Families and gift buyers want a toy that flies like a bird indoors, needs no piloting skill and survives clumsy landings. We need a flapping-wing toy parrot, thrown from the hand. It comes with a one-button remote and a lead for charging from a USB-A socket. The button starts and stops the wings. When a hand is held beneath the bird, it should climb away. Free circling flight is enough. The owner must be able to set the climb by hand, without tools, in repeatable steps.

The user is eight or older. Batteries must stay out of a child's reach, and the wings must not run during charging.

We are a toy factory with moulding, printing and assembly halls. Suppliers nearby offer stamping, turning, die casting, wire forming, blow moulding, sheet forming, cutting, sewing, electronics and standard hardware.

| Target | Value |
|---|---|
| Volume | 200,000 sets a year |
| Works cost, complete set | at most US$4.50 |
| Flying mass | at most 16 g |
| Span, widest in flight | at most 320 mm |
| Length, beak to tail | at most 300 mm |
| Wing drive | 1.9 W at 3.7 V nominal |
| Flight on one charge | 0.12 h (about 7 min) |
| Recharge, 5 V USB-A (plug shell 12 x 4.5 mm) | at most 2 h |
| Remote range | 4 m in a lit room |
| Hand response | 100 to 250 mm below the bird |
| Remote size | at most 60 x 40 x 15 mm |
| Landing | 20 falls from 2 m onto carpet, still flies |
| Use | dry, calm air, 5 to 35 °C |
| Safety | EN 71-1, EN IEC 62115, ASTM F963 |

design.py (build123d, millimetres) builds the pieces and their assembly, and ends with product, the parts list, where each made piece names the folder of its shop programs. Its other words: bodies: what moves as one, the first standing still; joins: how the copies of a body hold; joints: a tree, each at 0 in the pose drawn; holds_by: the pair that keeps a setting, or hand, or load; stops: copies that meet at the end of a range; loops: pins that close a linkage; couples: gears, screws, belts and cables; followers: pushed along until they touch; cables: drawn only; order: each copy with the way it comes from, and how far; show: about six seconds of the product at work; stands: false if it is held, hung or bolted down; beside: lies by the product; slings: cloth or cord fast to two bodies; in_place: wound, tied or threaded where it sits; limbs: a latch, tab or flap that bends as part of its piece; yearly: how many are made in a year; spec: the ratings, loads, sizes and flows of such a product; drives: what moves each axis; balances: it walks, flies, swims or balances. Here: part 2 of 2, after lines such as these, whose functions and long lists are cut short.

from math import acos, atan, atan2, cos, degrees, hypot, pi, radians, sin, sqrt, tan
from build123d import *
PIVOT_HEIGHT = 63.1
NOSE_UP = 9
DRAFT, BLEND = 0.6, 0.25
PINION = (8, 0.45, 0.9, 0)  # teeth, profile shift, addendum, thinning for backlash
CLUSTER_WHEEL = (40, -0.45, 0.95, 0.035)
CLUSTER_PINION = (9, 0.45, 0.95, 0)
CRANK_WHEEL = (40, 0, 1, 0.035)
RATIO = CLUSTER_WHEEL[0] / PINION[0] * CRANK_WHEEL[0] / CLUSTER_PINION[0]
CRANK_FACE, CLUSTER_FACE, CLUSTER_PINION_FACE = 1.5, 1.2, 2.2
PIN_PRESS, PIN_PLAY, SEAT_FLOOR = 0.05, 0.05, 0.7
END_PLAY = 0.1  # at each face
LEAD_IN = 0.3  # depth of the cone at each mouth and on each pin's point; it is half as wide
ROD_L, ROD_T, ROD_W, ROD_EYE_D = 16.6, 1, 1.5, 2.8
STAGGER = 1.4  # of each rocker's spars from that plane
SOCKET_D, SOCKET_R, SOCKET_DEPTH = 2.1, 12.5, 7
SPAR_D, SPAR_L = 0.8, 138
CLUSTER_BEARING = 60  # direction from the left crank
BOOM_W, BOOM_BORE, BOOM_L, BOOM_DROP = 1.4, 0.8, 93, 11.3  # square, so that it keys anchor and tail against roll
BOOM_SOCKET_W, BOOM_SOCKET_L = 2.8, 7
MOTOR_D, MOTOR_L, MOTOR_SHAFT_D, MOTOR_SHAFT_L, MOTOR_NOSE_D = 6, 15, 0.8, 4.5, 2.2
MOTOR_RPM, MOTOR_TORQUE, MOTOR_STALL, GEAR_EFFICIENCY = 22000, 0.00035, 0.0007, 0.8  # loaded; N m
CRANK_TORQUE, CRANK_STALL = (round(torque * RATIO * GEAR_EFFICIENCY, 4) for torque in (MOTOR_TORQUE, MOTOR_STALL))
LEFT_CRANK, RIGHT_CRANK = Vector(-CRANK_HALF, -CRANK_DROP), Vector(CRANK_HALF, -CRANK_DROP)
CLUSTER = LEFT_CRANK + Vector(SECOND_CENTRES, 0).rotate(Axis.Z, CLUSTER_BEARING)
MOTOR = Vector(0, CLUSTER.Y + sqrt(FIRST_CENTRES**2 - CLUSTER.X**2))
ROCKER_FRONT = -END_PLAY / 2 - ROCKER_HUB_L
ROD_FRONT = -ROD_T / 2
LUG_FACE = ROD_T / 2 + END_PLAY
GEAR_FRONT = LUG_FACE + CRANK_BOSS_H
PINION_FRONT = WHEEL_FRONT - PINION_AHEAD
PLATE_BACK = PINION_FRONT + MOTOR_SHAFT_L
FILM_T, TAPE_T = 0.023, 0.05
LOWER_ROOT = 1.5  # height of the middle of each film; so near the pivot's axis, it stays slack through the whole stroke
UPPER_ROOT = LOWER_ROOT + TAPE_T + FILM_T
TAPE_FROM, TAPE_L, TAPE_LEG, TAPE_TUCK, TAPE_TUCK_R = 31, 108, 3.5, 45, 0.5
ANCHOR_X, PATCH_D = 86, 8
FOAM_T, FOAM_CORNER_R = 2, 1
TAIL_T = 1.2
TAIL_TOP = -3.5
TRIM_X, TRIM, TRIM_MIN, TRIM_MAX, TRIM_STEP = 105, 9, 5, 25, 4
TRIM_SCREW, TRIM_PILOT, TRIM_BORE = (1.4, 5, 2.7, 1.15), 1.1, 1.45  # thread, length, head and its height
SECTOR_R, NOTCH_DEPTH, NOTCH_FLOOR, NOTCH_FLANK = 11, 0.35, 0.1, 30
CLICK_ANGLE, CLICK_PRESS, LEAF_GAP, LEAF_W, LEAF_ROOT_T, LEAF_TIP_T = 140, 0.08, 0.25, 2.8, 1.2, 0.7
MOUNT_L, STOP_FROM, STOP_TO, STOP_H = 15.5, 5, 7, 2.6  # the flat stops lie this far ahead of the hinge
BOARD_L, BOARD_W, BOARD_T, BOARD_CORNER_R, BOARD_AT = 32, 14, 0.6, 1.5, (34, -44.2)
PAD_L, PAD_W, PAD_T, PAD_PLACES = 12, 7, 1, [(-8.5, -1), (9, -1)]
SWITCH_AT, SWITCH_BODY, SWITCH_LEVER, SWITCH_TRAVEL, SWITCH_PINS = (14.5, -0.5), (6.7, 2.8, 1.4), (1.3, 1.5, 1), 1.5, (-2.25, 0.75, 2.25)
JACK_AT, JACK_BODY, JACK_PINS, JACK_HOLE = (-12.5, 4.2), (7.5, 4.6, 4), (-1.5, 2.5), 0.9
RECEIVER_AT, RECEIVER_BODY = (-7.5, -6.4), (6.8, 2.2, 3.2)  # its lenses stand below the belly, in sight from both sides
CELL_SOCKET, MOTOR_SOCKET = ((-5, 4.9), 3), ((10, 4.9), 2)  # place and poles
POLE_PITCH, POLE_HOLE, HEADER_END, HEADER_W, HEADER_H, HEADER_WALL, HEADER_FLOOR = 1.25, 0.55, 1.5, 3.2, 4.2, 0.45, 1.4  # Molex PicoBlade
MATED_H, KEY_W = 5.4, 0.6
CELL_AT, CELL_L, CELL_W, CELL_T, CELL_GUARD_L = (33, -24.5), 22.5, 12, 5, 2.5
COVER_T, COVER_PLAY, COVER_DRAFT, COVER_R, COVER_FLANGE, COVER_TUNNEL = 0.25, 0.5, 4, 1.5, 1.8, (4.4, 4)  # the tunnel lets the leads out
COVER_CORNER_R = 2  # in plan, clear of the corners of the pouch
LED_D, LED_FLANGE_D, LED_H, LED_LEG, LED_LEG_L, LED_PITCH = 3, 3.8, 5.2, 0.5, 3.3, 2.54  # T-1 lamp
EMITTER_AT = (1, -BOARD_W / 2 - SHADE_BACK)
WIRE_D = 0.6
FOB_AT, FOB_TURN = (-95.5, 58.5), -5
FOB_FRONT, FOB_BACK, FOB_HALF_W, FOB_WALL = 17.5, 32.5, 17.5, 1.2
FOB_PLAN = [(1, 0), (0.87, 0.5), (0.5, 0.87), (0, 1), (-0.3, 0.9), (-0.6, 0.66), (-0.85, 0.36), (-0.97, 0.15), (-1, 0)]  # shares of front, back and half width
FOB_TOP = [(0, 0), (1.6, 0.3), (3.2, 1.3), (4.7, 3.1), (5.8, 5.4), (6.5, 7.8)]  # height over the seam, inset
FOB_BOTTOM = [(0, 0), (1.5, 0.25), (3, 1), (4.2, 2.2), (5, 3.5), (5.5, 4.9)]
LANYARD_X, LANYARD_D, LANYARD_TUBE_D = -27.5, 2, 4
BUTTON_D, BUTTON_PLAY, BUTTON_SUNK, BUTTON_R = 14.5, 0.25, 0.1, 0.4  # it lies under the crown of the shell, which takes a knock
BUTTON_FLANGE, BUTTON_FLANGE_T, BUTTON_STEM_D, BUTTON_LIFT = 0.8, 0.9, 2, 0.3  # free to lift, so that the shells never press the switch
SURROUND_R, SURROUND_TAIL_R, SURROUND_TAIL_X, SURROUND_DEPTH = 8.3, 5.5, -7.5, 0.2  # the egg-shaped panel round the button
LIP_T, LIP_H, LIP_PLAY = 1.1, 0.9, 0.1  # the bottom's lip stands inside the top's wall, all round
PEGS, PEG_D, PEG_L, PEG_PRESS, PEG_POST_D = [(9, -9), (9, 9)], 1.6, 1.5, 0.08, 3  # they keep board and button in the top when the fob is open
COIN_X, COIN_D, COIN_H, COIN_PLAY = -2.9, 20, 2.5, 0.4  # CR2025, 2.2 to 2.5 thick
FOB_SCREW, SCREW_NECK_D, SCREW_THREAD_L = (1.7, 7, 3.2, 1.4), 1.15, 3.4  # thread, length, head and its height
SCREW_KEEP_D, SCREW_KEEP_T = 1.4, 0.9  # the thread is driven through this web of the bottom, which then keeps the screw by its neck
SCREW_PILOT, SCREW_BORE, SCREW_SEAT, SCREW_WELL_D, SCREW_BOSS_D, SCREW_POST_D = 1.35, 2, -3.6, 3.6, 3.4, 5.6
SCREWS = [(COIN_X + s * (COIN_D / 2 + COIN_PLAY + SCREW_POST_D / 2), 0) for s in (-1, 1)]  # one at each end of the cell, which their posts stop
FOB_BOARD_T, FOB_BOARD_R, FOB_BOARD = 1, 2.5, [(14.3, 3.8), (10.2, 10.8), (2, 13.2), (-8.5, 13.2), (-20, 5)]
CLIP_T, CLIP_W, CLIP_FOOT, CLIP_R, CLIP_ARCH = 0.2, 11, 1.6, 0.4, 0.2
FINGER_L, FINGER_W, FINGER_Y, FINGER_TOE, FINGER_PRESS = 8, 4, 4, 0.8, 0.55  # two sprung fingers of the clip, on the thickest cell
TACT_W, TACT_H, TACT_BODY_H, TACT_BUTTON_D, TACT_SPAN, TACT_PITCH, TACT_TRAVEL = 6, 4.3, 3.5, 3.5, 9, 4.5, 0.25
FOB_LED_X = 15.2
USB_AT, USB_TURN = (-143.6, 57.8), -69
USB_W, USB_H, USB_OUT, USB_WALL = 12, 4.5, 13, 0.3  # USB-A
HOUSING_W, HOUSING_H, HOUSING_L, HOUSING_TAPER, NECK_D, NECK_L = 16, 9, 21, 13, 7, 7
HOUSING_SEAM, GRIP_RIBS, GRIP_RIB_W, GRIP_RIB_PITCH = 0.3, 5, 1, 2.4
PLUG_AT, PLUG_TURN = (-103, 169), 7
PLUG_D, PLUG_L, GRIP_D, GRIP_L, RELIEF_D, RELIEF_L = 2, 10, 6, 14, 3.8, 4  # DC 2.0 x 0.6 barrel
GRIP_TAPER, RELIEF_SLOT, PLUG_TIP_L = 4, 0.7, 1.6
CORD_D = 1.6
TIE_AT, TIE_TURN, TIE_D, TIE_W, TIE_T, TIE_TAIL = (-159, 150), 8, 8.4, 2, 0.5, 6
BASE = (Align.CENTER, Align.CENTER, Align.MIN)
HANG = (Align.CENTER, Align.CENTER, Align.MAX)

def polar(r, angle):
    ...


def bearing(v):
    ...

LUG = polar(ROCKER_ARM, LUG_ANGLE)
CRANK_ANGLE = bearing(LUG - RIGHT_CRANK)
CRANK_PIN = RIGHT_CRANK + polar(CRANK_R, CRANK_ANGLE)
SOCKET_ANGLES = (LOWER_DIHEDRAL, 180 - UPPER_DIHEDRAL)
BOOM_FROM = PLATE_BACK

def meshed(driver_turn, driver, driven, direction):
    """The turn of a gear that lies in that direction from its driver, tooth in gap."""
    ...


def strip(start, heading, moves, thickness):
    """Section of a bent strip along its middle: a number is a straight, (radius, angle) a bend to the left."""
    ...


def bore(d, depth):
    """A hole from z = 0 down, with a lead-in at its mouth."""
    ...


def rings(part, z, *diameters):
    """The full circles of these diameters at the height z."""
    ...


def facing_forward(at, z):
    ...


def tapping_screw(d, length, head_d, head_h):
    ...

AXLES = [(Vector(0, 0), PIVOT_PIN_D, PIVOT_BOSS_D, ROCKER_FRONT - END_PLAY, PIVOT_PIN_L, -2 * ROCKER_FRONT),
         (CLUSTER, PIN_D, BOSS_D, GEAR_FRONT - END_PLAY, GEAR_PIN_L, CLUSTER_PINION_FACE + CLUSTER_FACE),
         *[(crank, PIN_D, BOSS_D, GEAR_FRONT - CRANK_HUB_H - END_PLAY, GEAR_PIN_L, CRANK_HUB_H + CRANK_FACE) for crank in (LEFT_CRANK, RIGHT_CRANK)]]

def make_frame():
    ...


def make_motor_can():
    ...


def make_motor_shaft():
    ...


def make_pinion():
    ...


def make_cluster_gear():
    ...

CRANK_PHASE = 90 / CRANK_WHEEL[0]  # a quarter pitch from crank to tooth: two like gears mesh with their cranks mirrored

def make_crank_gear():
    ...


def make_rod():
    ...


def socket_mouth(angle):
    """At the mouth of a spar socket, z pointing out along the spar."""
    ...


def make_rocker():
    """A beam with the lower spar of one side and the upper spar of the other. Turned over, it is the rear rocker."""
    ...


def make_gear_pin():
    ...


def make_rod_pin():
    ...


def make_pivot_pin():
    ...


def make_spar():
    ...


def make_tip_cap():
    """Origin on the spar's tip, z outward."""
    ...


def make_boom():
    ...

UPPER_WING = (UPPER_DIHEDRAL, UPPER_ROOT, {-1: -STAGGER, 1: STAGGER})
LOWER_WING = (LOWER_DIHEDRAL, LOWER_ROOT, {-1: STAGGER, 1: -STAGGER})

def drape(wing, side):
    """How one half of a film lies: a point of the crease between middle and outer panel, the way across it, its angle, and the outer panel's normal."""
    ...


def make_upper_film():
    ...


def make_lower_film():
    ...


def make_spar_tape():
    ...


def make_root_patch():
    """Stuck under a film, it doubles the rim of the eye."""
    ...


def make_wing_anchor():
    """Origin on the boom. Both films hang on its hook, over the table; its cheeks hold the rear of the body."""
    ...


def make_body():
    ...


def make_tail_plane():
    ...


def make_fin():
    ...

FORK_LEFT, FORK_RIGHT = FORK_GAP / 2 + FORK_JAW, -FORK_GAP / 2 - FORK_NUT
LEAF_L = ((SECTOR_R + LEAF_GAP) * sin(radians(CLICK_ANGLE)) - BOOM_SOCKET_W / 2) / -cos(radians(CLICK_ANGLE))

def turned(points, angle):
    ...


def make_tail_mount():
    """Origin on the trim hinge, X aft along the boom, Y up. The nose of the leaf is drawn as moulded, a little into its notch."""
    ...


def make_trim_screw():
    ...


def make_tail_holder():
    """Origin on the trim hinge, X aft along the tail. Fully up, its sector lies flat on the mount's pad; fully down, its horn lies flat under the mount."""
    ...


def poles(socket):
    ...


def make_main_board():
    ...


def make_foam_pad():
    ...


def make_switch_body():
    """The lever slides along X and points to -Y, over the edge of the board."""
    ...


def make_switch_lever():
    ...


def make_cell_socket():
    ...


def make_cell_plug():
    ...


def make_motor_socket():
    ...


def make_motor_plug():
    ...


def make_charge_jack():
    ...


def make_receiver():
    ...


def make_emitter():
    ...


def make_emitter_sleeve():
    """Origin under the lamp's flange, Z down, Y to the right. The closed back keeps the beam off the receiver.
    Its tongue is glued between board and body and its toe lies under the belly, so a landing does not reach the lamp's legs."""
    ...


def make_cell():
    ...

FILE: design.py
def make_cell_guard():
    with BuildPart() as guard:
        with Locations(((CELL_L - CELL_GUARD_L) / 2, 0, CELL_T / 2)):
            Box(CELL_GUARD_L, CELL_W - 1.5, CELL_T - 0.4)
        fillet(guard.faces().sort_by(Axis.X)[-1].edges(), 0.5)
    return guard.part


def blister(wall, reach):
    """The room for the cell and the tunnel for its leads, which runs to x = reach; with a wall, their outside."""
    high, slope = PAD_T + CELL_T + COVER_PLAY + wall, tan(radians(COVER_DRAFT))
    grow = 2 * (COVER_PLAY + wall + (high - wall) * slope)
    with BuildPart() as room:
        with BuildSketch():
            RectangleRounded(CELL_L + grow, CELL_W + grow, COVER_CORNER_R + wall)
        extrude(amount=high, taper=COVER_DRAFT)
        fillet(room.edges().group_by(Axis.Z)[-1], COVER_R + wall)
        with BuildSketch(Plane.YZ) as tunnel:
            Trapezoid(COVER_TUNNEL[0] + 2 * (wall + COVER_TUNNEL[1] * slope), COVER_TUNNEL[1] + wall, 90 - COVER_DRAFT, align=(Align.CENTER, Align.MIN))
            fillet(tunnel.vertices().group_by(Axis.Y)[-1], COVER_R + wall)
        extrude(amount=reach)
    return room.part


COVER_RIM = COVER_PLAY + (PAD_T + CELL_T + COVER_PLAY) * tan(radians(COVER_DRAFT)) + COVER_FLANGE


def make_cell_cover():
    """A blister that is glued to the body by its flange, so that fingers do not reach the pouch."""
    reach = CELL_L / 2 + COVER_RIM
    with BuildPart() as cover:
        Box(2 * reach, CELL_W + 2 * COVER_RIM, COVER_T, align=BASE)
        add(blister(COVER_T, reach))
        add(blister(0, reach + COVER_FLANGE), mode=Mode.SUBTRACT)
    return cover.part


# ---------------------------------------------------------------- fob

FOB_BOARD_TOP = -LED_LEG / 2
FOB_BOARD_UNDER = FOB_BOARD_TOP - FOB_BOARD_T
FOB_CEILING = FOB_TOP[-1][0] - FOB_WALL
BUTTON_SHOULDER = FOB_CEILING - BUTTON_LIFT
LED_HOLE_D = LED_D + 0.3
LIP_INSET = FOB_WALL + FOB_TOP[1][1] * LIP_H / FOB_TOP[1][0] + LIP_PLAY


def teardrop(front, back, half_width):
    half = [(x * (front if x > 0 else back), y * half_width) for x, y in FOB_PLAN]
    with BuildSketch() as plan:
        with BuildLine():
            Spline(*half, *[(x, -y) for x, y in half[-2:0:-1]], periodic=True)
        make_face()
    return plan.sketch


def pebble(rows, way, wall=0):
    """Half of the fob, up or down from the seam; with a wall, the room inside it."""
    with BuildPart() as half:
        for k, (height, inset) in enumerate(rows):
            (h0, i0), (h1, i1) = rows[max(k - 1, 0)], rows[min(k + 1, len(rows) - 1)]
            lean = pi / 2 if k == len(rows) - 1 else atan2(i1 - i0, h1 - h0) if k else 0
            inset += wall * cos(lean)
            with BuildSketch(Plane.XY.offset(way * (height - wall * sin(lean)))):
                add(teardrop(FOB_FRONT - inset, FOB_BACK - inset, FOB_HALF_W - inset))
        loft()
    return half.part


def emitter_window():
    with BuildPart() as window:
        with Locations(Location((FOB_LED_X, 0, 0), (0, 90, 0))):
            Cylinder(LED_HOLE_D / 2, LED_H, align=BASE)
            with Locations((0, 0, 1 + END_PLAY)):
                Cylinder(LED_FLANGE_D / 2 + 0.15, 2, align=HANG)
    return window.part


def lanyard_hole(way):
    with BuildPart() as hole:
        with Locations(Plane((0, 0, 0), z_dir=(0, 0, way))):
            add(widening(LANYARD_D, FOB_TOP[-1][0]))
    return hole.part


def screw_wells():
    return [facing_forward(Vector(*at), SCREW_SEAT) * widening(SCREW_WELL_D, FOB_BOTTOM[-1][0]) for at in SCREWS]


def seam_plug(inset, high, low=0):
    """The outline of the fob, so far inside it, between two heights; below the seam it has draft."""
    with BuildPart() as plug:
        for z in (low, high):
            drawn_in = inset - min(z, 0) * tan(radians(2 * DRAFT))
            with BuildSketch(Plane.XY.offset(z)):
                add(teardrop(FOB_FRONT - drawn_in, FOB_BACK - drawn_in, FOB_HALF_W - drawn_in))
        loft()
    return plug.part


def widening(d, height):
    """A drafted round from z = 0 up, d across at its small lower end."""
    with BuildPart() as cone:
        Cone(d / 2, d / 2 + height * tan(radians(1)), height, align=BASE)
    return cone.part


def make_fob_top():
    top = FOB_TOP[-1][0]
    posts = [*[(at, PEG_POST_D) for at in PEGS], *[(at, SCREW_BOSS_D) for at in SCREWS]]
    with BuildPart() as room:
        add(pebble(FOB_TOP, 1, FOB_WALL))
        for at, d in (((LANYARD_X, 0), LANYARD_TUBE_D), *posts):
            with Locations(at):
                add(widening(d, top), mode=Mode.SUBTRACT)
    with BuildPart() as shell:
        add(pebble(FOB_TOP, 1))
        add(room.part, mode=Mode.SUBTRACT)
        for at, d in posts:
            with Locations(at):
                Cylinder(d / 2, -FOB_BOARD_TOP, align=HANG)
        with Locations(*[facing_forward(Vector(*at), FOB_BOARD_TOP) for at in PEGS]):
            Cylinder(PEG_D / 2, PEG_L - LEAD_IN, align=BASE)
            with Locations((0, 0, PEG_L)):
                Cone(PEG_D / 2, (PEG_D - LEAD_IN) / 2, LEAD_IN, align=HANG)
        with Locations(*[facing_forward(Vector(*at), FOB_BOARD_TOP) for at in SCREWS]):
            add(bore(SCREW_PILOT, SCREW_SEAT + FOB_SCREW[1] + SEAT_FLOOR - FOB_BOARD_TOP), mode=Mode.SUBTRACT)
        with BuildSketch(Plane.XY.offset(top)):
            Circle(SURROUND_R)
            with Locations((SURROUND_TAIL_X, 0)):
                Circle(SURROUND_TAIL_R)
            touch = degrees(acos((SURROUND_R - SURROUND_TAIL_R) / SURROUND_TAIL_X))
            tail = Vector(SURROUND_TAIL_X, 0)
            Polygon(polar(SURROUND_R, touch), tail + polar(SURROUND_TAIL_R, touch), tail + polar(SURROUND_TAIL_R, -touch), polar(SURROUND_R, -touch), align=None)
        extrude(amount=-SURROUND_DEPTH, mode=Mode.SUBTRACT)
        Cylinder(BUTTON_D / 2 + BUTTON_PLAY, top, align=BASE, mode=Mode.SUBTRACT)
        add(emitter_window(), mode=Mode.SUBTRACT)
        with Locations((LANYARD_X, 0)):
            add(lanyard_hole(1), mode=Mode.SUBTRACT)
    return shell.part


def make_fob_bottom():
    depth = FOB_BOTTOM[-1][0]
    with BuildPart() as room:
        add(pebble(FOB_BOTTOM, -1, FOB_WALL))
        add(seam_plug(LIP_INSET + LIP_T, 0, -depth), mode=Mode.INTERSECT)
        with Locations(facing_forward(Vector(LANYARD_X, 0), 0)):
            add(widening(LANYARD_TUBE_D, depth), mode=Mode.SUBTRACT)
        with Locations(*[facing_forward(Vector(*at), FOB_BOARD_UNDER) for at in SCREWS]):
            add(widening(SCREW_POST_D, depth), mode=Mode.SUBTRACT)
    with BuildPart() as shell:
        add(pebble(FOB_BOTTOM, -1))
        add(seam_plug(LIP_INSET, LIP_H))
        add([room.part, seam_plug(LIP_INSET + LIP_T, LIP_H)], mode=Mode.SUBTRACT)
        with Locations((LANYARD_X, 0)):
            Cylinder(LANYARD_TUBE_D / 2 + 2 * LIP_PLAY, LIP_H, align=BASE, mode=Mode.SUBTRACT)
        with Locations(*[(x, y, FOB_BOARD_UNDER) for x, y in SCREWS]):
            Hole(SCREW_BORE / 2, FOB_BOARD_UNDER - SCREW_SEAT - SCREW_KEEP_T)
            Hole(SCREW_KEEP_D / 2, FOB_BOARD_UNDER - SCREW_SEAT)
        add([*screw_wells(), emitter_window()], mode=Mode.SUBTRACT)
        with Locations((LANYARD_X, 0)):
            add(lanyard_hole(-1), mode=Mode.SUBTRACT)
    return shell.part


def make_fob_button():
    top = FOB_TOP[-1][0] - BUTTON_SUNK
    with BuildPart() as button:
        with Locations((0, 0, BUTTON_SHOULDER)):
            Cylinder(BUTTON_D / 2, top - BUTTON_SHOULDER, align=BASE)
            fillet(button.edges().group_by(Axis.Z)[-1], BUTTON_R)
            Cylinder(BUTTON_D / 2 + BUTTON_FLANGE, BUTTON_FLANGE_T, align=HANG)
        with Locations((0, 0, top - FOB_WALL)):
            Cylinder(BUTTON_D / 2 - FOB_WALL, top, align=HANG, mode=Mode.SUBTRACT)
            Cylinder(BUTTON_STEM_D / 2, top - FOB_WALL - FOB_BOARD_TOP - TACT_H, align=HANG)
        fillet(rings(button, top - FOB_WALL, BUTTON_D - 2 * FOB_WALL, BUTTON_STEM_D), 2 * BLEND)
    return button.part


FOB_BOARD_HOLES = [*[(at, PEG_D - PEG_PRESS) for at in PEGS], *[(at, SCREW_BORE) for at in SCREWS]]


def make_fob_board():
    with BuildPart() as board:
        with BuildSketch() as plan:
            Polygon(*FOB_BOARD, *[(x, -y) for x, y in FOB_BOARD[::-1]], align=None)
            fillet(plan.vertices(), FOB_BOARD_R)
            for at, d in FOB_BOARD_HOLES:
                with Locations(at):
                    Circle(d / 2, mode=Mode.SUBTRACT)
        extrude(amount=FOB_BOARD_T)
    return board.part


def make_coin_cell():
    """Minus on z = 0, the can above it."""
    with BuildPart() as cell:
        with Locations((0, 0, 0.3)):
            Cylinder(COIN_D / 2, COIN_H - 0.3, align=BASE)
        fillet(cell.edges(), 0.4)
        Cylinder(COIN_D / 2 - 1.2, 0.3, align=BASE)
    return cell.part


CLIP_LEG = COIN_D / 2 + 0.3 + CLIP_T / 2


def make_cell_clip():
    """A bridge on two solder feet. The cell slides in along X under two lanced fingers, which are drawn free, into the can."""
    roof, root = COIN_H + CLIP_ARCH, -FINGER_L / 2
    half = [CLIP_FOOT - CLIP_R, (CLIP_R, 90), roof - 2 * CLIP_R, (CLIP_R, -90)]
    with BuildPart() as clip:
        with BuildSketch(Plane.YZ):
            add(strip((-CLIP_LEG - CLIP_FOOT, CLIP_T / 2), 0, [*half, 2 * (CLIP_LEG - CLIP_R), *half[::-1]], CLIP_T))
        extrude(amount=CLIP_W / 2, both=True)
        for y in (-FINGER_Y, FINGER_Y):
            with Locations((root, y, roof)):
                Box(FINGER_L + 2 * CLIP_T, FINGER_W + 4 * CLIP_T, CLIP_T, align=(Align.MIN, Align.CENTER, Align.MIN), mode=Mode.SUBTRACT)
            with BuildSketch(Plane.XZ.offset(-y)):
                under = [(root, roof), (-root - FINGER_TOE, COIN_H - FINGER_PRESS), (-root, COIN_H - FINGER_PRESS + CLIP_T)]
                Polygon(*under, *[(x, z + CLIP_T) for x, z in under[::-1]], align=None)
            extrude(amount=FINGER_W / 2, both=True)
    return clip.part


def make_tact_body():
    with BuildPart() as body:
        Box(TACT_W, TACT_W, TACT_BODY_H, align=BASE)
        with GridLocations(0, TACT_PITCH, 1, 2):
            Box(TACT_SPAN, 0.7, 0.3, align=BASE)
        with Locations((0, 0, TACT_BODY_H)):
            Hole(TACT_BUTTON_D / 2 + 0.1, 1.3)
    return body.part


def make_tact_button():
    with BuildPart() as button:
        with Locations((0, 0, TACT_H)):
            Cylinder(TACT_BUTTON_D / 2, TACT_H - TACT_BODY_H + 0.8, align=HANG)
        chamfer(button.faces().sort_by(Axis.Z)[-1].edges(), 0.15)
    return button.part


def make_fob_screw():
    d, length = FOB_SCREW[:2]
    with BuildPart() as screw:
        add(tapping_screw(*FOB_SCREW))
        Cylinder(d / 2, length - SCREW_THREAD_L, align=HANG, mode=Mode.SUBTRACT)
        Cylinder(SCREW_NECK_D / 2, length - SCREW_THREAD_L, align=HANG)
    return screw.part


# ---------------------------------------------------------------- charge lead

def make_usb_shell():
    """From the face of the housing along +X."""
    with BuildPart() as shell:
        with BuildSketch(Plane.YZ):
            RectangleRounded(USB_W, USB_H, 0.5)
            RectangleRounded(USB_W - 2 * USB_WALL, USB_H - 2 * USB_WALL, 0.2, mode=Mode.SUBTRACT)
        extrude(amount=USB_OUT)
        with Locations(*[(USB_OUT - 6.2, y) for y in (-2.8, 2.8)]):
            Box(2.3, 2.3, USB_H, mode=Mode.SUBTRACT)
    return shell.part


def make_usb_tongue():
    with BuildPart() as tongue:
        with BuildSketch(Plane.YZ):
            RectangleRounded(USB_W - 2 * USB_WALL, USB_H - 2 * USB_WALL, 0.2)
        extrude(amount=USB_OUT - USB_WALL)
        with Locations((USB_OUT, 0, 0)):
            Box(18, USB_W, USB_H, align=BASE, mode=Mode.SUBTRACT)
    return tongue.part


def make_usb_housing():
    with BuildPart() as housing:
        for x, w, h, r in ((0, HOUSING_W, HOUSING_H, 1.2), (HOUSING_L, HOUSING_W, HOUSING_H, 1.2), (HOUSING_L + HOUSING_TAPER, NECK_D, NECK_D - 0.4, 2.6)):
            with BuildSketch(Plane.YZ.offset(-x)):
                RectangleRounded(w, h, r)
        loft(ruled=True)
        chamfer(housing.faces().sort_by(Axis.X)[-1].edges(), 0.5)
        with Locations(Location((-HOUSING_L - HOUSING_TAPER, 0, 0), (0, -90, 0))):
            Cylinder(NECK_D / 2 - 0.5, NECK_L, align=BASE)
            with Locations((0, 0, NECK_L / 4), (0, 0, NECK_L * 0.65)):
                Cylinder(NECK_D / 2, NECK_L / 4, align=BASE)  # strain-relief ribs
        with Locations(*[(-HOUSING_L / 2 - 1, 0, s * HOUSING_H / 2) for s in (-1, 1)]):
            Box(HOUSING_L - 7, HOUSING_W - 5, 0.5, mode=Mode.SUBTRACT)  # grip panels
        with Locations((-HOUSING_L / 2 - 1, 0)):
            with GridLocations(GRIP_RIB_PITCH, 0, GRIP_RIBS, 1):
                Box(GRIP_RIB_W, HOUSING_W - 7, HOUSING_H)
        with BuildSketch(Plane.XY):  # between the two halves
            Polygon((0, HOUSING_W / 2), (-HOUSING_L, HOUSING_W / 2), (-HOUSING_L - HOUSING_TAPER, NECK_D / 2), (-HOUSING_L - HOUSING_TAPER, NECK_D / 2 - HOUSING_SEAM),
                    (-HOUSING_L, HOUSING_W / 2 - HOUSING_SEAM), (0, HOUSING_W / 2 - HOUSING_SEAM), align=None)
            mirror(about=Plane.XZ)
        extrude(amount=HOUSING_SEAM / 2, both=True, mode=Mode.SUBTRACT)
    return housing.part


def make_plug_barrel():
    with BuildPart() as barrel:
        Cylinder(PLUG_D / 2, PLUG_L, align=BASE)
        chamfer(barrel.edges().group_by(Axis.Z)[-1], 0.2)
        with Locations((0, 0, PLUG_L - PLUG_TIP_L)):
            Torus(PLUG_D / 2, PLUG_D / 10, mode=Mode.SUBTRACT)  # groove behind the tip
        with Locations((0, 0, PLUG_L)):
            Hole(0.3, PLUG_L - 3)
    return barrel.part


def make_plug_grip():
    with BuildPart() as grip:
        Cylinder(GRIP_D / 2, GRIP_L - GRIP_TAPER, align=HANG)
        fillet(grip.edges().group_by(Axis.Z)[-1], 0.6)
        with Locations((0, 0, GRIP_TAPER - GRIP_L)):
            Cone(RELIEF_D / 2 - 0.5, GRIP_D / 2, GRIP_TAPER + RELIEF_L, align=HANG)
        with Locations((0, 0, -GRIP_L - RELIEF_L / 4)):  # slot of the strain relief
            Cylinder(GRIP_D / 2, RELIEF_SLOT, mode=Mode.SUBTRACT)
            Cylinder(RELIEF_D / 2 - 0.7, RELIEF_SLOT)
    return grip.part


def make_twist_tie():
    with BuildPart() as tie:
        Cylinder(TIE_D / 2, TIE_W)
        with Locations(Location((0, TIE_D / 2 - TIE_T, 0), (-35, 0, 0))):
            Box(2 * TIE_T, TIE_TAIL, TIE_W / 2, align=(Align.CENTER, Align.MIN, Align.CENTER))  # its ends, twisted together
        Cylinder(TIE_D / 2 - TIE_T, 2 * TIE_W, mode=Mode.SUBTRACT)
    return tie.part


# ---------------------------------------------------------------- places

BIRD = Location((0, 0, PIVOT_HEIGHT), (0, NOSE_UP, 0))
DRIVE = BIRD * Plane.YZ.location
TAIL = BIRD * Location((TRIM_X, 0, -BOOM_DROP), (0, -TRIM, 0))
UPRIGHT = Rot(90, 0, 0)
MOUNT = BIRD * Pos(TRIM_X, 0, -BOOM_DROP) * UPRIGHT
FLANK = BIRD * Plane((0, FOAM_T / 2, 0), x_dir=(-1, 0, 0), z_dir=(0, 1, 0)).location
BOARD = FLANK * Pos(-BOARD_AT[0], BOARD_AT[1], PAD_T)
ON_BOARD = BOARD * Pos(0, 0, BOARD_T)
CELL = FLANK * Location((-CELL_AT[0], CELL_AT[1], PAD_T), (0, 0, 180))
SWITCH = ON_BOARD * Location(SWITCH_AT, 90)
EMITTER = ON_BOARD * Location((*EMITTER_AT, LED_LEG / 2), (90, 0, 0))
FOB = Location((*FOB_AT, FOB_BOTTOM[-1][0]), (0, 0, FOB_TURN))
COIN = FOB * Location((COIN_X, 0, FOB_BOARD_UNDER), (180, 0, 0))
USB = Location((*USB_AT, HOUSING_H / 2), (0, 0, USB_TURN))
PLUG = Location((*PLUG_AT, GRIP_D / 2), (0, 0, PLUG_TURN)) * Rot(0, 90, 0)
TIE = Location((*TIE_AT, TIE_D / 2), (0, 0, TIE_TURN))
FRONT_ROCKER = DRIVE * Pos(0, 0, -STAGGER)
REAR_ROCKER = DRIVE * Pos(0, 0, STAGGER) * Rot(0, 180, 0)
MOTOR_FACE = DRIVE * facing_forward(MOTOR, PLATE_BACK)

LEFT_LUG, LEFT_CRANK_PIN = Vector(-LUG.X, LUG.Y), Vector(-CRANK_PIN.X, CRANK_PIN.Y)
CLUSTER_TURN = meshed(180 - CRANK_ANGLE + CRANK_PHASE, CRANK_WHEEL, CLUSTER_PINION, CLUSTER_BEARING)
PINION_TURN = meshed(CLUSTER_TURN, CLUSTER_WHEEL, PINION, bearing(MOTOR - CLUSTER))


def in_drive(at, z, turn=0):
    return DRIVE * Location((at.X, at.Y, z), (0, 0, turn))


def tape_place(wing, side):
    along, normal = Vector(0, side * cos(radians(wing[0])), sin(radians(wing[0]))), drape(wing, side)[3]
    middle = Vector(wing[2][side], 0, 0) + along * (TAPE_FROM + TAPE_L / 2)
    return BIRD * Plane(middle, x_dir=along.cross(normal) * side, z_dir=along * -side).location


if __name__ == "__main__":
    crank_gear, rod, rocker, gear_pin, rod_pin = make_crank_gear(), make_rod(), make_rocker(), make_gear_pin(), make_rod_pin()
    spar, tip_cap, tape, patch, pad, emitter, fob_screw = make_spar(), make_tip_cap(), make_spar_tape(), make_root_patch(), make_foam_pad(), make_emitter(), make_fob_screw()
    assembly = Compound(children=[
        DRIVE * make_frame(),  # Frame-1
        MOTOR_FACE * make_motor_can(),  # Motor can-1
        MOTOR_FACE * make_motor_shaft(),  # Motor shaft-1
        in_drive(MOTOR, PINION_FRONT, PINION_TURN) * make_pinion(),  # Pinion-1
        in_drive(CLUSTER, GEAR_FRONT, CLUSTER_TURN) * make_cluster_gear(),  # Cluster gear-1
        in_drive(LEFT_CRANK, GEAR_FRONT, 180 - CRANK_ANGLE) * crank_gear,  # Crank gear-1
        in_drive(RIGHT_CRANK, GEAR_FRONT, CRANK_ANGLE) * crank_gear,  # Crank gear-2
        *[in_drive(at, head) * gear_pin for at, _, _, head, _, _ in AXLES[1:]],  # Gear pin
        FRONT_ROCKER * rocker,  # Rocker-1
        REAR_ROCKER * rocker,  # Rocker-2
        in_drive(Vector(), ROCKER_FRONT - END_PLAY) * make_pivot_pin(),  # Pivot pin-1
        in_drive(LEFT_CRANK_PIN, ROD_FRONT, 180 - CRANK_ANGLE) * rod,  # Rod-1
        in_drive(CRANK_PIN, ROD_FRONT, CRANK_ANGLE) * rod,  # Rod-2
        *[in_drive(at, -LUG_FACE) * rod_pin for at in (LEFT_CRANK_PIN, CRANK_PIN, LEFT_LUG)],  # Rod pin
        DRIVE * facing_forward(LUG, LUG_FACE) * rod_pin,  # Rod pin-4
        *[place * socket_mouth(angle).location * Pos(0, 0, -SOCKET_DEPTH) * spar for place in (FRONT_ROCKER, REAR_ROCKER) for angle in SOCKET_ANGLES],  # Spar
        *[place * socket_mouth(angle).location * Pos(0, 0, SPAR_L - SOCKET_DEPTH) * tip_cap for place in (FRONT_ROCKER, REAR_ROCKER) for angle in SOCKET_ANGLES],  # Tip cap
        *[tape_place(wing, side) * tape for wing, side in ((LOWER_WING, 1), (UPPER_WING, -1), (LOWER_WING, -1), (UPPER_WING, 1))],  # Spar tape
        BIRD * make_upper_film(),  # Upper film-1
        BIRD * make_lower_film(),  # Lower film-1
        *[BIRD * Pos(ANCHOR_X, 0, z - FILM_T - TAPE_T) * patch for z in (LOWER_ROOT, UPPER_ROOT)],  # Root patch
        DRIVE * Pos(0, -BOOM_DROP, BOOM_FROM) * make_boom(),  # Boom-1
        DRIVE * Pos(0, -BOOM_DROP, ANCHOR_X) * make_wing_anchor(),  # Wing anchor-1
        MOUNT * make_tail_mount(),  # Tail mount-1
        TAIL * UPRIGHT * make_tail_holder(),  # Tail holder-1
        TAIL * UPRIGHT * Pos(0, 0, FORK_LEFT) * make_trim_screw(),  # Trim screw-1
        BIRD * UPRIGHT * Pos(0, 0, -FOAM_T / 2) * make_body(),  # Body-1
        TAIL * Pos(0, 0, TAIL_TOP - TAIL_T) * make_tail_plane(),  # Tail plane-1
        TAIL * UPRIGHT * Pos(0, 0, -FOAM_T / 2) * make_fin(),  # Fin-1
        *[place * Pos(0, 0, -PAD_T) * pad for place in (*[BOARD * Pos(*at) for at in PAD_PLACES], CELL * Pos(-CELL_GUARD_L / 2, 0))],  # Foam pad
        BOARD * make_main_board(),  # Main board-1
        SWITCH * make_switch_body(),  # Slide switch-1
        SWITCH * make_switch_lever(),  # Switch lever-1
        ON_BOARD * Pos(*CELL_SOCKET[0]) * make_cell_socket(),  # Cell socket-1
        ON_BOARD * Pos(*CELL_SOCKET[0]) * make_cell_plug(),  # Cell plug-1
        ON_BOARD * Pos(*MOTOR_SOCKET[0]) * make_motor_socket(),  # Motor socket-1
        ON_BOARD * Pos(*MOTOR_SOCKET[0]) * make_motor_plug(),  # Motor plug-1
        ON_BOARD * Pos(*JACK_AT) * make_charge_jack(),  # Charge jack-1
        ON_BOARD * Pos(*RECEIVER_AT) * make_receiver(),  # Infrared receiver-1
        EMITTER * emitter,  # Infrared emitter-1
        EMITTER * make_emitter_sleeve(),  # Emitter sleeve-1
        CELL * make_cell(),  # Cell-1
        CELL * make_cell_guard(),  # Cell guard-1
        CELL * Pos(0, 0, -PAD_T) * make_cell_cover(),  # Cell cover-1
        FOB * make_fob_bottom(),  # Fob bottom-1
        FOB * make_fob_top(),  # Fob top-1
        FOB * make_fob_button(),  # Fob button-1
        FOB * Pos(0, 0, FOB_BOARD_UNDER) * make_fob_board(),  # Fob board-1
        FOB * Pos(0, 0, FOB_BOARD_TOP) * make_tact_body(),  # Tact switch-1
        FOB * Pos(0, 0, FOB_BOARD_TOP) * make_tact_button(),  # Tact plunger-1
        FOB * Plane((FOB_LED_X, 0, 0), x_dir=(0, 1, 0), z_dir=(1, 0, 0)).location * emitter,  # Infrared emitter-2
        COIN * make_coin_cell(),  # Coin cell-1
        COIN * make_cell_clip(),  # Cell clip-1
        *[FOB * facing_forward(Vector(*at), SCREW_SEAT) * fob_screw for at in SCREWS],  # Fob screw
        USB * make_usb_housing(),  # USB housing-1
        USB * make_usb_shell(),  # USB shell-1
        USB * make_usb_tongue(),  # USB tongue-1
        PLUG * make_plug_grip(),  # Plug grip-1
        PLUG * make_plug_barrel(),  # Plug barrel-1
        TIE * Rot(0, 90, 0) * make_twist_tie(),  # Twist tie-1
    ])


def spot(place, *at):
    return [round(v, 4) for v in (place * Pos(*at)).position]


def way(place, *along):
    return [round(v, 6) for v in (place * Pos(Vector(*along).normalized())).position - place.position]


def hinge(name, on, moves, at, z=0):
    return {"name": name, "type": "hinge", "on": on, "moves": moves, "at": spot(DRIVE, at.X, at.Y, z), "axis": AFT}


def made(name, material, finish, **more):
    return {name: {"folder": name.lower().replace(" ", "_"), "material": material, "finish": finish, **more}}


def bought(name, sold_as, material, finish, grams, **more):
    return {name: {"bought": sold_as, "material": material, "finish": finish, "grams": grams, **more}}


def put(*copies, side, travel=15):
    return {"put": list(copies), "from": side, "travel": travel}


def crank_group(name, k):
    return {"group": name, "steps": [{"put": [f"Crank gear-{k}"]}, {"group": f"{name} rod", "steps": [{"put": [f"Rod pin-{k}"]}, put(f"Rod-{k}", side=AFT)]},
                                     put(f"@{name} rod", side=AHEAD), put(f"Gear pin-{k + 1}", side=AHEAD)]}


def lead(finish, d, *through):
    return {"d": d, "finish": finish, "through": [["frame", spot(place, *at), way(place, *along)] for place, at, along in through]}


def motor_lead(finish, side, pole):
    rear, swing = PLATE_BACK + MOTOR_L, 4 + side / 2
    return lead(finish, WIRE_D, (BIRD, (rear - 0.4, -side * MOTOR_D / 5, MOTOR.Y), (1, 0, 0)), (BIRD, (rear + swing, 5, -BOOM_DROP + 1), (0, 1, -0.8)),
                (ON_BOARD, (pole[0], pole[1] + 15, MATED_H + 3), (0, -1, 0)), (ON_BOARD, (pole[0], pole[1] + 4, MATED_H + 3), (0, -1, 0)), (ON_BOARD, (*pole, MATED_H), (0, 0, -1)))


def cell_lead(finish, side, pole):
    out, across = CELL_L / 2 + COVER_RIM, side * POLE_PITCH
    return lead(finish, WIRE_D, (CELL, (CELL_L / 2, across, CELL_T / 3), (1, 0, 0)), (CELL, (out, across, CELL_T / 3), (1, 0, 0)), (CELL, (out + 5 - across, 6, CELL_T), (0, 1, 0.5)),
                (ON_BOARD, (pole[0] - 4, pole[1] + 2 + across, MATED_H + 3), (1, -0.5, 0)), (ON_BOARD, (*pole, MATED_H), (0, 0, -1)))


def charge_cord():
    """From the USB plug through a hank of three turns to the barrel plug."""
    low, seat = CORD_D / 2 - TIE_D / 2, lambda k: tuple(polar(CORD_D * 1.25, 60 * k))[:2] if k < 6 else (0, 0)
    through = [(USB, (-HOUSING_L - HOUSING_TAPER - NECK_L, 0, 0), (-1, 0, 0)), (TIE, (-18, -18, low + 2), (-0.1, 1, 0)), (TIE, (-10, -2.5, 2.5), (1, 0.4, 0))]
    for k, (right, left, swell) in enumerate(((34, 40, 9), (31, 35, 6), (28, 32, 3.5))):
        z = low + k * (CORD_D + 0.4)
        through += [(TIE, (0, *seat(2 * k)), (1, 0, 0)), (TIE, (right - 14, 11 + swell, z), (1, 0.6, 0)), (TIE, (right, 15, z), (0, -1, 0)), (TIE, (right - 12, 7 - swell / 1.5, z), (-1, -0.5, 0)),
                    (TIE, (0, *seat(2 * k + 1)), (-1, 0, 0)), (TIE, (12 - left, 4 - swell, z), (-1, 0.1, 0)), (TIE, (-left, 2 + swell, z), (0, 1, 0)), (TIE, (14 - left, 5 + swell, z), (1, -0.4, 0))]
    through += [(TIE, (0, *seat(6)), (1, 0, 0)), (TIE, (22, 11, 3.5), (1, 0.3, 0)), (PLUG, (0, 0, -GRIP_L - RELIEF_L), (0, 0, 1))]
    return lead("#e6d23c plastic", CORD_D, *through)


AFT, AHEAD, UP, DOWN, RIGHT, LEFT = (way(BIRD, *v) for v in ((1, 0, 0), (-1, 0, 0), (0, 0, 1), (0, 0, -1), (0, 1, 0), (0, -1, 0)))
WHITE, YELLOW = "#f4f2ec plastic", "#ffcb2e plastic"
MOTOR_NAME = "coreless motor 6 x 15, knurled shaft 0.8, 3.7 V, 0.5 A at 22000 rpm"
CELL_NAME = "lithium polymer pouch cell 501220, 3.7 V, 75 mAh, 20C, with protection board, 10k thermistor and three leads"
SWITCH_NAME = "miniature slide switch MSK-12C02, surface mount, side lever, 12 V 0.05 A"
TACT_NAME = "tactile switch 6 x 6 x 4.3, surface mount, 2.6 N"
CELL_PLUG_NAME, MOTOR_PLUG_NAME = (f"keyed connector Molex PicoBlade 1.25, {count} poles, header 53047 with plug 51021, 2 A" for _, count in (CELL_SOCKET, MOTOR_SOCKET))
LEAD_NAME = "USB charge cable, USB-A plug to DC 2.0 x 0.6 barrel plug, 5 V 0.5 A"
FOB_COPIES = ["Fob bottom-1", "Fob top-1", "Fob button-1", "Fob board-1", "Tact switch-1", "Tact plunger-1", "Infrared emitter-2", "Coin cell-1", "Cell clip-1", "Fob screw-1", "Fob screw-2"]
LEAD_COPIES = ["USB housing-1", "USB shell-1", "USB tongue-1", "Plug grip-1", "Plug barrel-1", "Twist tie-1"]

product = {
    "name": "Flapping-wing toy parrot",
    "yearly": 200000,

    "pieces": {
        **made("Frame", "PA6", WHITE),
        **made("Pinion", "acetal (POM)", WHITE),
        **made("Cluster gear", "PA6", WHITE),
        **made("Crank gear", "acetal (POM)", WHITE),
        **made("Rod", "acetal (POM)", WHITE),
        **made("Rocker", "PA6", WHITE),
        **made("Gear pin", "cold-heading steel C10C", "nickel"),
        **made("Rod pin", "cold-heading steel C10C", "nickel"),
        **made("Pivot pin", "cold-heading steel C10C", "nickel"),
        **made("Tip cap", "TPU", WHITE),
        **made("Upper film", "PET", "#ea8a4a plastic", flexible=True),
        **made("Lower film", "PET", "#e8a184 plastic", flexible=True),
        **made("Spar tape", "PET", "clear", flexible=True),
        **made("Root patch", "PET", "clear", flexible=True),
        **made("Wing anchor", "PA6", WHITE),
        **made("Tail mount", "PA6", WHITE),
        **made("Tail holder", "PA6", WHITE),
        **made("Body", "foam", "#c8382e plastic"),
        **made("Tail plane", "foam", "#5668b4 plastic"),
        **made("Fin", "foam", "#86b04c plastic"),
        **made("Foam pad", "foam", "white plastic"),
        **made("Main board", "FR4", "green plastic"),
        **made("Emitter sleeve", "PA6", "black plastic"),
        **made("Cell cover", "HIPS", WHITE),
        **made("Fob top", "ABS", YELLOW),
        **made("Fob bottom", "ABS", YELLOW),
        **made("Fob button", "ABS", YELLOW),
        **made("Fob board", "FR4", "green plastic"),
        **bought("Motor can", MOTOR_NAME, "steel, nickel plated", "nickel", 1.6),
        **bought("Motor shaft", MOTOR_NAME, "stainless steel", "steel", 0.09),
        **bought("Spar", f"pultruded carbon rod {SPAR_D} x {SPAR_L}", "carbon fibre", "black plastic", 0.11),
        **bought("Boom", f"pultruded square carbon tube {BOOM_W} x {BOOM_W}, bore {BOOM_BORE}, {BOOM_L} long", "carbon fibre", "black plastic", 0.21),
        **bought("Cell", CELL_NAME, "foil pouch, lithium polymer", "silver foil", 1.85),
        **bought("Cell guard", CELL_NAME, "circuit board under polyimide tape", "yellow tape", 0.25),
        **bought("Slide switch", SWITCH_NAME, "pa6 in a steel frame", "nickel", 0.07),
        **bought("Switch lever", SWITCH_NAME, "pom", "black plastic", 0.005),
        **bought("Cell socket", CELL_PLUG_NAME, "pa66, tinned bronze pins", WHITE, 0.08),
        **bought("Cell plug", CELL_PLUG_NAME, "pa66, tinned bronze contacts", WHITE, 0.05),
        **bought("Motor socket", MOTOR_PLUG_NAME, "pa66, tinned bronze pins", WHITE, 0.06),
        **bought("Motor plug", MOTOR_PLUG_NAME, "pa66, tinned bronze contacts", WHITE, 0.04),
        **bought("Charge jack", "DC barrel socket 2.0 x 0.6, for boards, 5 V 0.5 A", "pbt", "black plastic", 0.2),
        **bought("Infrared receiver", "infrared receiver TSOP75238, 38 kHz, 2.5 to 5.5 V, side view", "epoxy", "black plastic", 0.08),
        **bought("Infrared emitter", "infrared LED 3 mm, 940 nm, 1.3 V, 20 mA 0.03 W steady, 100 mA in pulses", "epoxy", "clear", 0.1),
        **bought("Tact switch", TACT_NAME, "pa6", "black plastic", 0.25),
        **bought("Tact plunger", TACT_NAME, "pom", "grey plastic", 0.025),
        **bought("Coin cell", "lithium coin cell CR2025, 3 V, 0.16 Ah", "nickel steel can with filling", "steel", 2.5),
        **bought("Cell clip", "coin cell retainer clip 20 mm, surface mount", "phosphor bronze", "nickel", 0.55, flexible=True),
        **bought("Fob screw", f"captive battery-cover screw {FOB_SCREW[0]} x {FOB_SCREW[1]}, thread-forming, necked, cross recess", "steel", "zinc steel", 0.15,
                 threads=[{"male": True, "d": FOB_SCREW[0], "pitch": -0.6, "from": [0, 0, SCREW_THREAD_L - FOB_SCREW[1]], "to": [0, 0, -FOB_SCREW[1]]}]),
        "Trim screw": {"bought": f"TAPPING {TRIM_SCREW[0]}x{TRIM_SCREW[1]}"},
        **bought("USB housing", LEAD_NAME, "pvc", "#2a86b4 plastic", 3),
        **bought("USB shell", LEAD_NAME, "steel", "nickel", 0.9),
        **bought("USB tongue", LEAD_NAME, "pbt", "black plastic", 0.55),
        **bought("Plug grip", LEAD_NAME, "pvc", "#f5d04a plastic", 0.6),
        **bought("Plug barrel", LEAD_NAME, "brass", "nickel", 0.3),
        **bought("Twist tie", "twist tie, wire in pvc", "pvc", "white plastic", 0.1, flexible=True),
    },
    "bodies": {
        "frame": ["Frame-1"],
        "rotor": ["Motor shaft-1", "Pinion-1"],
        "cluster": ["Cluster gear-1"],
        "left crank": ["Crank gear-1", "Rod pin-1"],
        "right crank": ["Crank gear-2", "Rod pin-2"],
        "left rod": ["Rod-1"],
        "right rod": ["Rod-2"],
        "front rocker": ["Rocker-1", "Rod pin-4", "Spar-1", "Spar-2", "Tip cap-1", "Tip cap-2", "Spar tape-1", "Spar tape-2"],
        "rear rocker": ["Rocker-2", "Rod pin-3", "Spar-3", "Spar-4", "Tip cap-3", "Tip cap-4", "Spar tape-3", "Spar tape-4"],
        "tail": ["Tail holder-1", "Tail plane-1", "Fin-1"],
        "lever": ["Switch lever-1"],
        "button": ["Fob button-1", "Tact plunger-1"],
    },
    "joins": [
        ["Motor can-1", "Frame-1", "press"], ["Motor can-1", "Frame-1", "snap"], ["Pinion-1", "Motor shaft-1", "press"], ["Pivot pin-1", "Frame-1", "press"],
        *[[f"Gear pin-{k}", "Frame-1", "press"] for k in (1, 2, 3)],
        *[[f"Rod pin-{k}", seat, "press"] for k, seat in enumerate(("Crank gear-1", "Crank gear-2", "Rocker-2", "Rocker-1"), 1)],
        *[[f"Spar-{k}", f"Rocker-{(k + 1) // 2}", "glue"] for k in (1, 2, 3, 4)],
        *[[f"Tip cap-{k}", f"Spar-{k}", "glue"] for k in (1, 2, 3, 4)],
        *[[f"Spar tape-{k}", f"Spar-{k}", "glue"] for k in (1, 2, 3, 4)],
        *[[f"Spar tape-{k}", "Lower film-1" if k % 2 else "Upper film-1", "glue"] for k in (1, 2, 3, 4)],
        ["Root patch-1", "Lower film-1", "glue"], ["Root patch-2", "Upper film-1", "glue"],
        *[["Boom-1", seat, "glue"] for seat in ("Frame-1", "Wing anchor-1", "Tail mount-1")],
        *[["Body-1", part, "glue"] for part in ("Frame-1", "Wing anchor-1", "Tail mount-1", "Emitter sleeve-1", "Cell cover-1")],
        ["Tail plane-1", "Tail holder-1", "glue"], ["Fin-1", "Tail plane-1", "glue"],
        *[[f"Foam pad-{k}", other, "glue"] for k, on in enumerate(("Main board-1", "Main board-1", "Cell-1"), 1) for other in ("Body-1", on)],
        *[[part, "Main board-1", "solder"] for part in ("Slide switch-1", "Charge jack-1", "Cell socket-1", "Motor socket-1", "Infrared receiver-1", "Infrared emitter-1")],
        ["Emitter sleeve-1", "Main board-1", "glue"], ["Cell guard-1", "Cell-1", "glue"],
        *[[part, "Fob board-1", "solder"] for part in ("Tact switch-1", "Infrared emitter-2", "Cell clip-1")],
        ["Fob board-1", "Fob top-1", "press"],
    ],
    "joints": [
        hinge("left crank", "frame", "left crank", LEFT_CRANK, GEAR_FRONT + CRANK_FACE / 2),
        hinge("right crank", "frame", "right crank", RIGHT_CRANK, GEAR_FRONT + CRANK_FACE / 2),
        hinge("cluster", "frame", "cluster", CLUSTER),
        hinge("motor", "frame", "rotor", MOTOR, PLATE_BACK),
        hinge("left rod", "left crank", "left rod", LEFT_CRANK_PIN, ROD_FRONT + ROD_T / 2),
        hinge("right rod", "right crank", "right rod", CRANK_PIN, ROD_FRONT + ROD_T / 2),
        hinge("front rocker", "frame", "front rocker", Vector(), -STAGGER),
        hinge("rear rocker", "frame", "rear rocker", Vector(), STAGGER),
        {"name": "tail trim", "type": "hinge", "on": "frame", "moves": "tail", "at": spot(TAIL, 0, 0, 0), "axis": LEFT, "range": [TRIM_MIN - TRIM, TRIM_MAX - TRIM],
         "holds_by": ["Tail mount-1", "Tail holder-1"]},
        {"name": "power switch", "type": "slide", "on": "frame", "moves": "lever", "at": spot(SWITCH, 0, 0, SWITCH_BODY[2] / 2), "axis": UP, "range": [0, SWITCH_TRAVEL],
         "holds_by": ["Slide switch-1", "Switch lever-1"]},
        {"name": "fob button", "type": "slide", "on": "frame", "moves": "button", "at": spot(FOB, 0, 0, FOB_BOARD_TOP + TACT_H), "axis": [0, 0, -1], "range": [0, TACT_TRAVEL]},
    ],
    "limbs": [{"name": "trim click", "of": "Tail mount-1", "box": [[-MOUNT_L - 1, BOOM_SOCKET_W / 2 + BLEND, -LEAF_W], [-STOP_TO - BLEND, SECTOR_R, LEAF_W]],
               "at": spot(MOUNT, *turned([(SECTOR_R + LEAF_GAP + LEAF_ROOT_T / 2, LEAF_L)], CLICK_ANGLE)[0], 0), "axis": LEFT, "range": [0, 5]}],
    "followers": [{"joint": "trim click", "between": ["trim click", "Tail holder-1"], "toward": -1}],
    "stops": [{"joint": "tail trim", "at": end - TRIM, "between": ["Tail holder-1", "Tail mount-1"]} for end in (TRIM_MIN, TRIM_MAX)],
    "loops": [
        {"between": ["left rod", "rear rocker"], "at": spot(DRIVE, LEFT_LUG.X, LEFT_LUG.Y, ROD_FRONT + ROD_T / 2), "axis": AFT},
        {"between": ["right rod", "front rocker"], "at": spot(DRIVE, LUG.X, LUG.Y, ROD_FRONT + ROD_T / 2), "axis": AFT},
    ],
    "couples": [
        {"follows": "right crank", "drive": "left crank", "ratio": -1, "between": ["Crank gear-2", "Crank gear-1"]},
        {"follows": "cluster", "drive": "left crank", "ratio": -CRANK_WHEEL[0] / CLUSTER_PINION[0], "between": ["Cluster gear-1", "Crank gear-1"]},
        {"follows": "motor", "drive": "cluster", "ratio": -CLUSTER_WHEEL[0] / PINION[0], "between": ["Pinion-1", "Cluster gear-1"]},
    ],
    # Each film is fast to a spar of each rocker, hangs on the anchor's hook, and twists as it flaps
    "slings": [[film, "front rocker", "rear rocker"] for film in ("Upper film-1", "Lower film-1")],
    "drives": [{"joint": "left crank", "by": ["Motor can-1", "Motor shaft-1"], "rated": CRANK_TORQUE, "peak": CRANK_STALL, "speed": round(MOTOR_RPM * 6 / RATIO)}],
    "balances": True,  # it flies
    "beside": FOB_COPIES + LEAD_COPIES,
    # Rails. BAT: the pouch cell, 3.7 V, 1.5 A at most, through its protection board, the red and the black lead and the plug BT1 (2 A).
    # Motor: on BAT, 0.5 A running and 1.14 A stalled on a full cell, by the red and the blue lead and the plug J3 (2 A); Q1 (5.7 A) pulses it, with the diode D1 across it.
    # VCC: BAT through the slide switch (0.05 A), lever up; 35 mA for the controller U1, the lamps and the hand sensor. With the lever down, R2 holds Q1 off and the drive is cut.
    # CHARGE: 5 V, 66 mA, from USB by the yellow cord and the jack J2 to the charger U2, which fills the cell in either position of the switch.
    # U2 reads the cell's thermistor by the white lead, and lights the lamp D6 until the cell is full.
    # U1 reads the motor's current at the shunt R4, and stops it at a stall; CHARGE lifts the same input, so the wings stay still on the cord.
    # Hand sensor: the emitter D2 on an output of U1; the receiver U3, which also reads the fob, on an input. Both are soldered to the board.
    # Lamps: D3 to D5, on two outputs of U1. No wire crosses a joint; there is no brake and no encoder.
    # Fob: the coin cell, 3 V, 12 mA on average. The tact switch feeds the code chip; a transistor pulses the emitter with 100 mA from a capacitor.
    # The programs of the two controllers are not part of this design
    "cables": [
        *[motor_lead(f"{colour} plastic", side, pole) for colour, side, pole in zip(("red", "blue"), (1, -1), poles(MOTOR_SOCKET))],
        *[cell_lead(f"{colour} plastic", side, pole) for colour, side, pole in zip(("white", "black", "red"), (1, 0, -1), poles(CELL_SOCKET))],
        charge_cord(),
    ],
    "order": [
        {"put": ["Frame-1"]},
        {"group": "motor", "steps": [{"put": ["Motor can-1", "Motor shaft-1"]}, put("Pinion-1", side=AHEAD)]},
        put("@motor", side=AFT, travel=25),
        # Each gear and both rockers are threaded on their pin, and go in with it. Each crank has its rod pinned beforehand, lying flat on the anvil
        {"group": "cluster", "steps": [{"put": ["Gear pin-1"]}, put("Cluster gear-1", side=AFT)]},
        put("@cluster", side=AHEAD),
        crank_group("right crank", 2),
        put("@right crank", side=AHEAD),
        # The spars are glued, and the glue has set, before the rockers meet
        *[{"group": name, "steps": [{"put": [f"Rocker-{k + 1}"]}, *[put(f"Spar-{2 * k + j + 1}", side=way(place, *polar(1, angle))) for j, angle in enumerate(SOCKET_ANGLES)]]}
          for k, (name, place) in enumerate((("front rocker", FRONT_ROCKER), ("rear rocker", REAR_ROCKER)))],
        {"group": "rockers", "steps": [{"put": ["Pivot pin-1"]}, put("@front rocker", side=AFT), put("@rear rocker", side=AFT)]},
        put("@rockers", side=AHEAD),
        crank_group("left crank", 1),
        put("@left crank", side=AHEAD),
        # The lugs stand clear of the frame, so pliers close on the pin's head and the lug's back, and the pivot takes no load
        put("Rod pin-3", side=AHEAD), put("Rod pin-4", side=AFT),
        put("Boom-1", side=AFT), put("Wing anchor-1", side=AFT, travel=25), put("Tail mount-1", side=AFT),
        put("Body-1", side=DOWN, travel=40),
        put("Foam pad-1", "Foam pad-2", "Foam pad-3", side=RIGHT),
        {"group": "emitter", "steps": [{"put": ["Emitter sleeve-1"]}, put("Infrared emitter-1", side=DOWN)]},
        {"group": "board", "steps": [{"put": ["Main board-1"]}, put("Infrared receiver-1", side=RIGHT), put("Slide switch-1", "Switch lever-1", side=RIGHT),
                                     put("Charge jack-1", "Cell socket-1", "Motor socket-1", side=RIGHT), put("@emitter", side=DOWN)]},
        put("@board", side=RIGHT), put("Cell-1", "Cell guard-1", side=RIGHT), put("Cell cover-1", side=RIGHT), put("Motor plug-1", "Cell plug-1", side=RIGHT),
        *[{"group": f"{name} film", "steps": [{"put": [f"{name.title()} film-1"]}, put(f"Root patch-{k}", side=DOWN)]} for k, name in enumerate(("lower", "upper"), 1)],
        put("@lower film", side=UP, travel=60), {"put": ["Spar tape-1", "Spar tape-3"], "in_place": "wound"},
        put("@upper film", side=UP, travel=60), {"put": ["Spar tape-2", "Spar tape-4"], "in_place": "wound"},
        *[put(f"Tip cap-{2 * k + j + 1}", side=way(place, *polar(1, angle))) for k, place in enumerate((FRONT_ROCKER, REAR_ROCKER)) for j, angle in enumerate(SOCKET_ANGLES)],
        {"group": "tail", "steps": [{"put": ["Tail holder-1"]}, put("Tail plane-1", side=way(TAIL, 0, 0, 1)), put("Fin-1", side=way(TAIL, 0, 0, 1))]},
        put("@tail", side=AFT), put("Trim screw-1", side=LEFT),
        {"group": "fob board", "steps": [{"put": ["Fob board-1"]}, put("Tact switch-1", "Tact plunger-1", side=[0, 0, 1]), put("Infrared emitter-2", side=[0, 0, 1]),
                                         put("Cell clip-1", side=[0, 0, -1]), put("Coin cell-1", side=way(FOB, -1, 0, 0), travel=25)]},
        {"group": "fob", "steps": [{"put": ["Fob top-1"]}, put("Fob button-1", side=[0, 0, -1]), put("@fob board", side=[0, 0, -1]), put("Fob bottom-1", side=[0, 0, -1]), put("Fob screw-1", "Fob screw-2", side=[0, 0, -1])]},
        put("@fob", side=[0, 0, 1]),
        put(*LEAD_COPIES[:-1], side=[0, 0, 1]), {"put": ["Twist tie-1"], "in_place": "tied"},
    ],
    "show": [
        {"move": {"tail trim": 2 * TRIM_STEP}, "seconds": 0.7}, {"move": {"power switch": SWITCH_TRAVEL}, "seconds": 0.3}, {"light": True, "seconds": 0.2},
        {"move": {"fob button": TACT_TRAVEL}, "seconds": 0.2}, {"move": {"fob button": 0}, "seconds": 0.2},
        {"move": {"left crank": 5 * 360}, "seconds": 4.5, "steady": True}, {"move": {"tail trim": 0}, "seconds": 0.5},
    ],
    "stands": False,  # it is launched by hand
    "spec": {
        "grams": 12.5,
        "volts": 3.7, "watts": 1.9, "run_hours": 0.12,
        "loads": [{"joint": "left crank", "newton_metres": CRANK_STALL}],
        # Each rocker has half of the motor's torque, against the mean load of the air on its two wings
        "work": [{"drive": "left crank", "by": "motor", "out": rocker, "travel": 37, "newtons": 7, "rated": 1000 * CRANK_TORQUE / 2} for rocker in ("front rocker", "rear rocker")],
    },
}
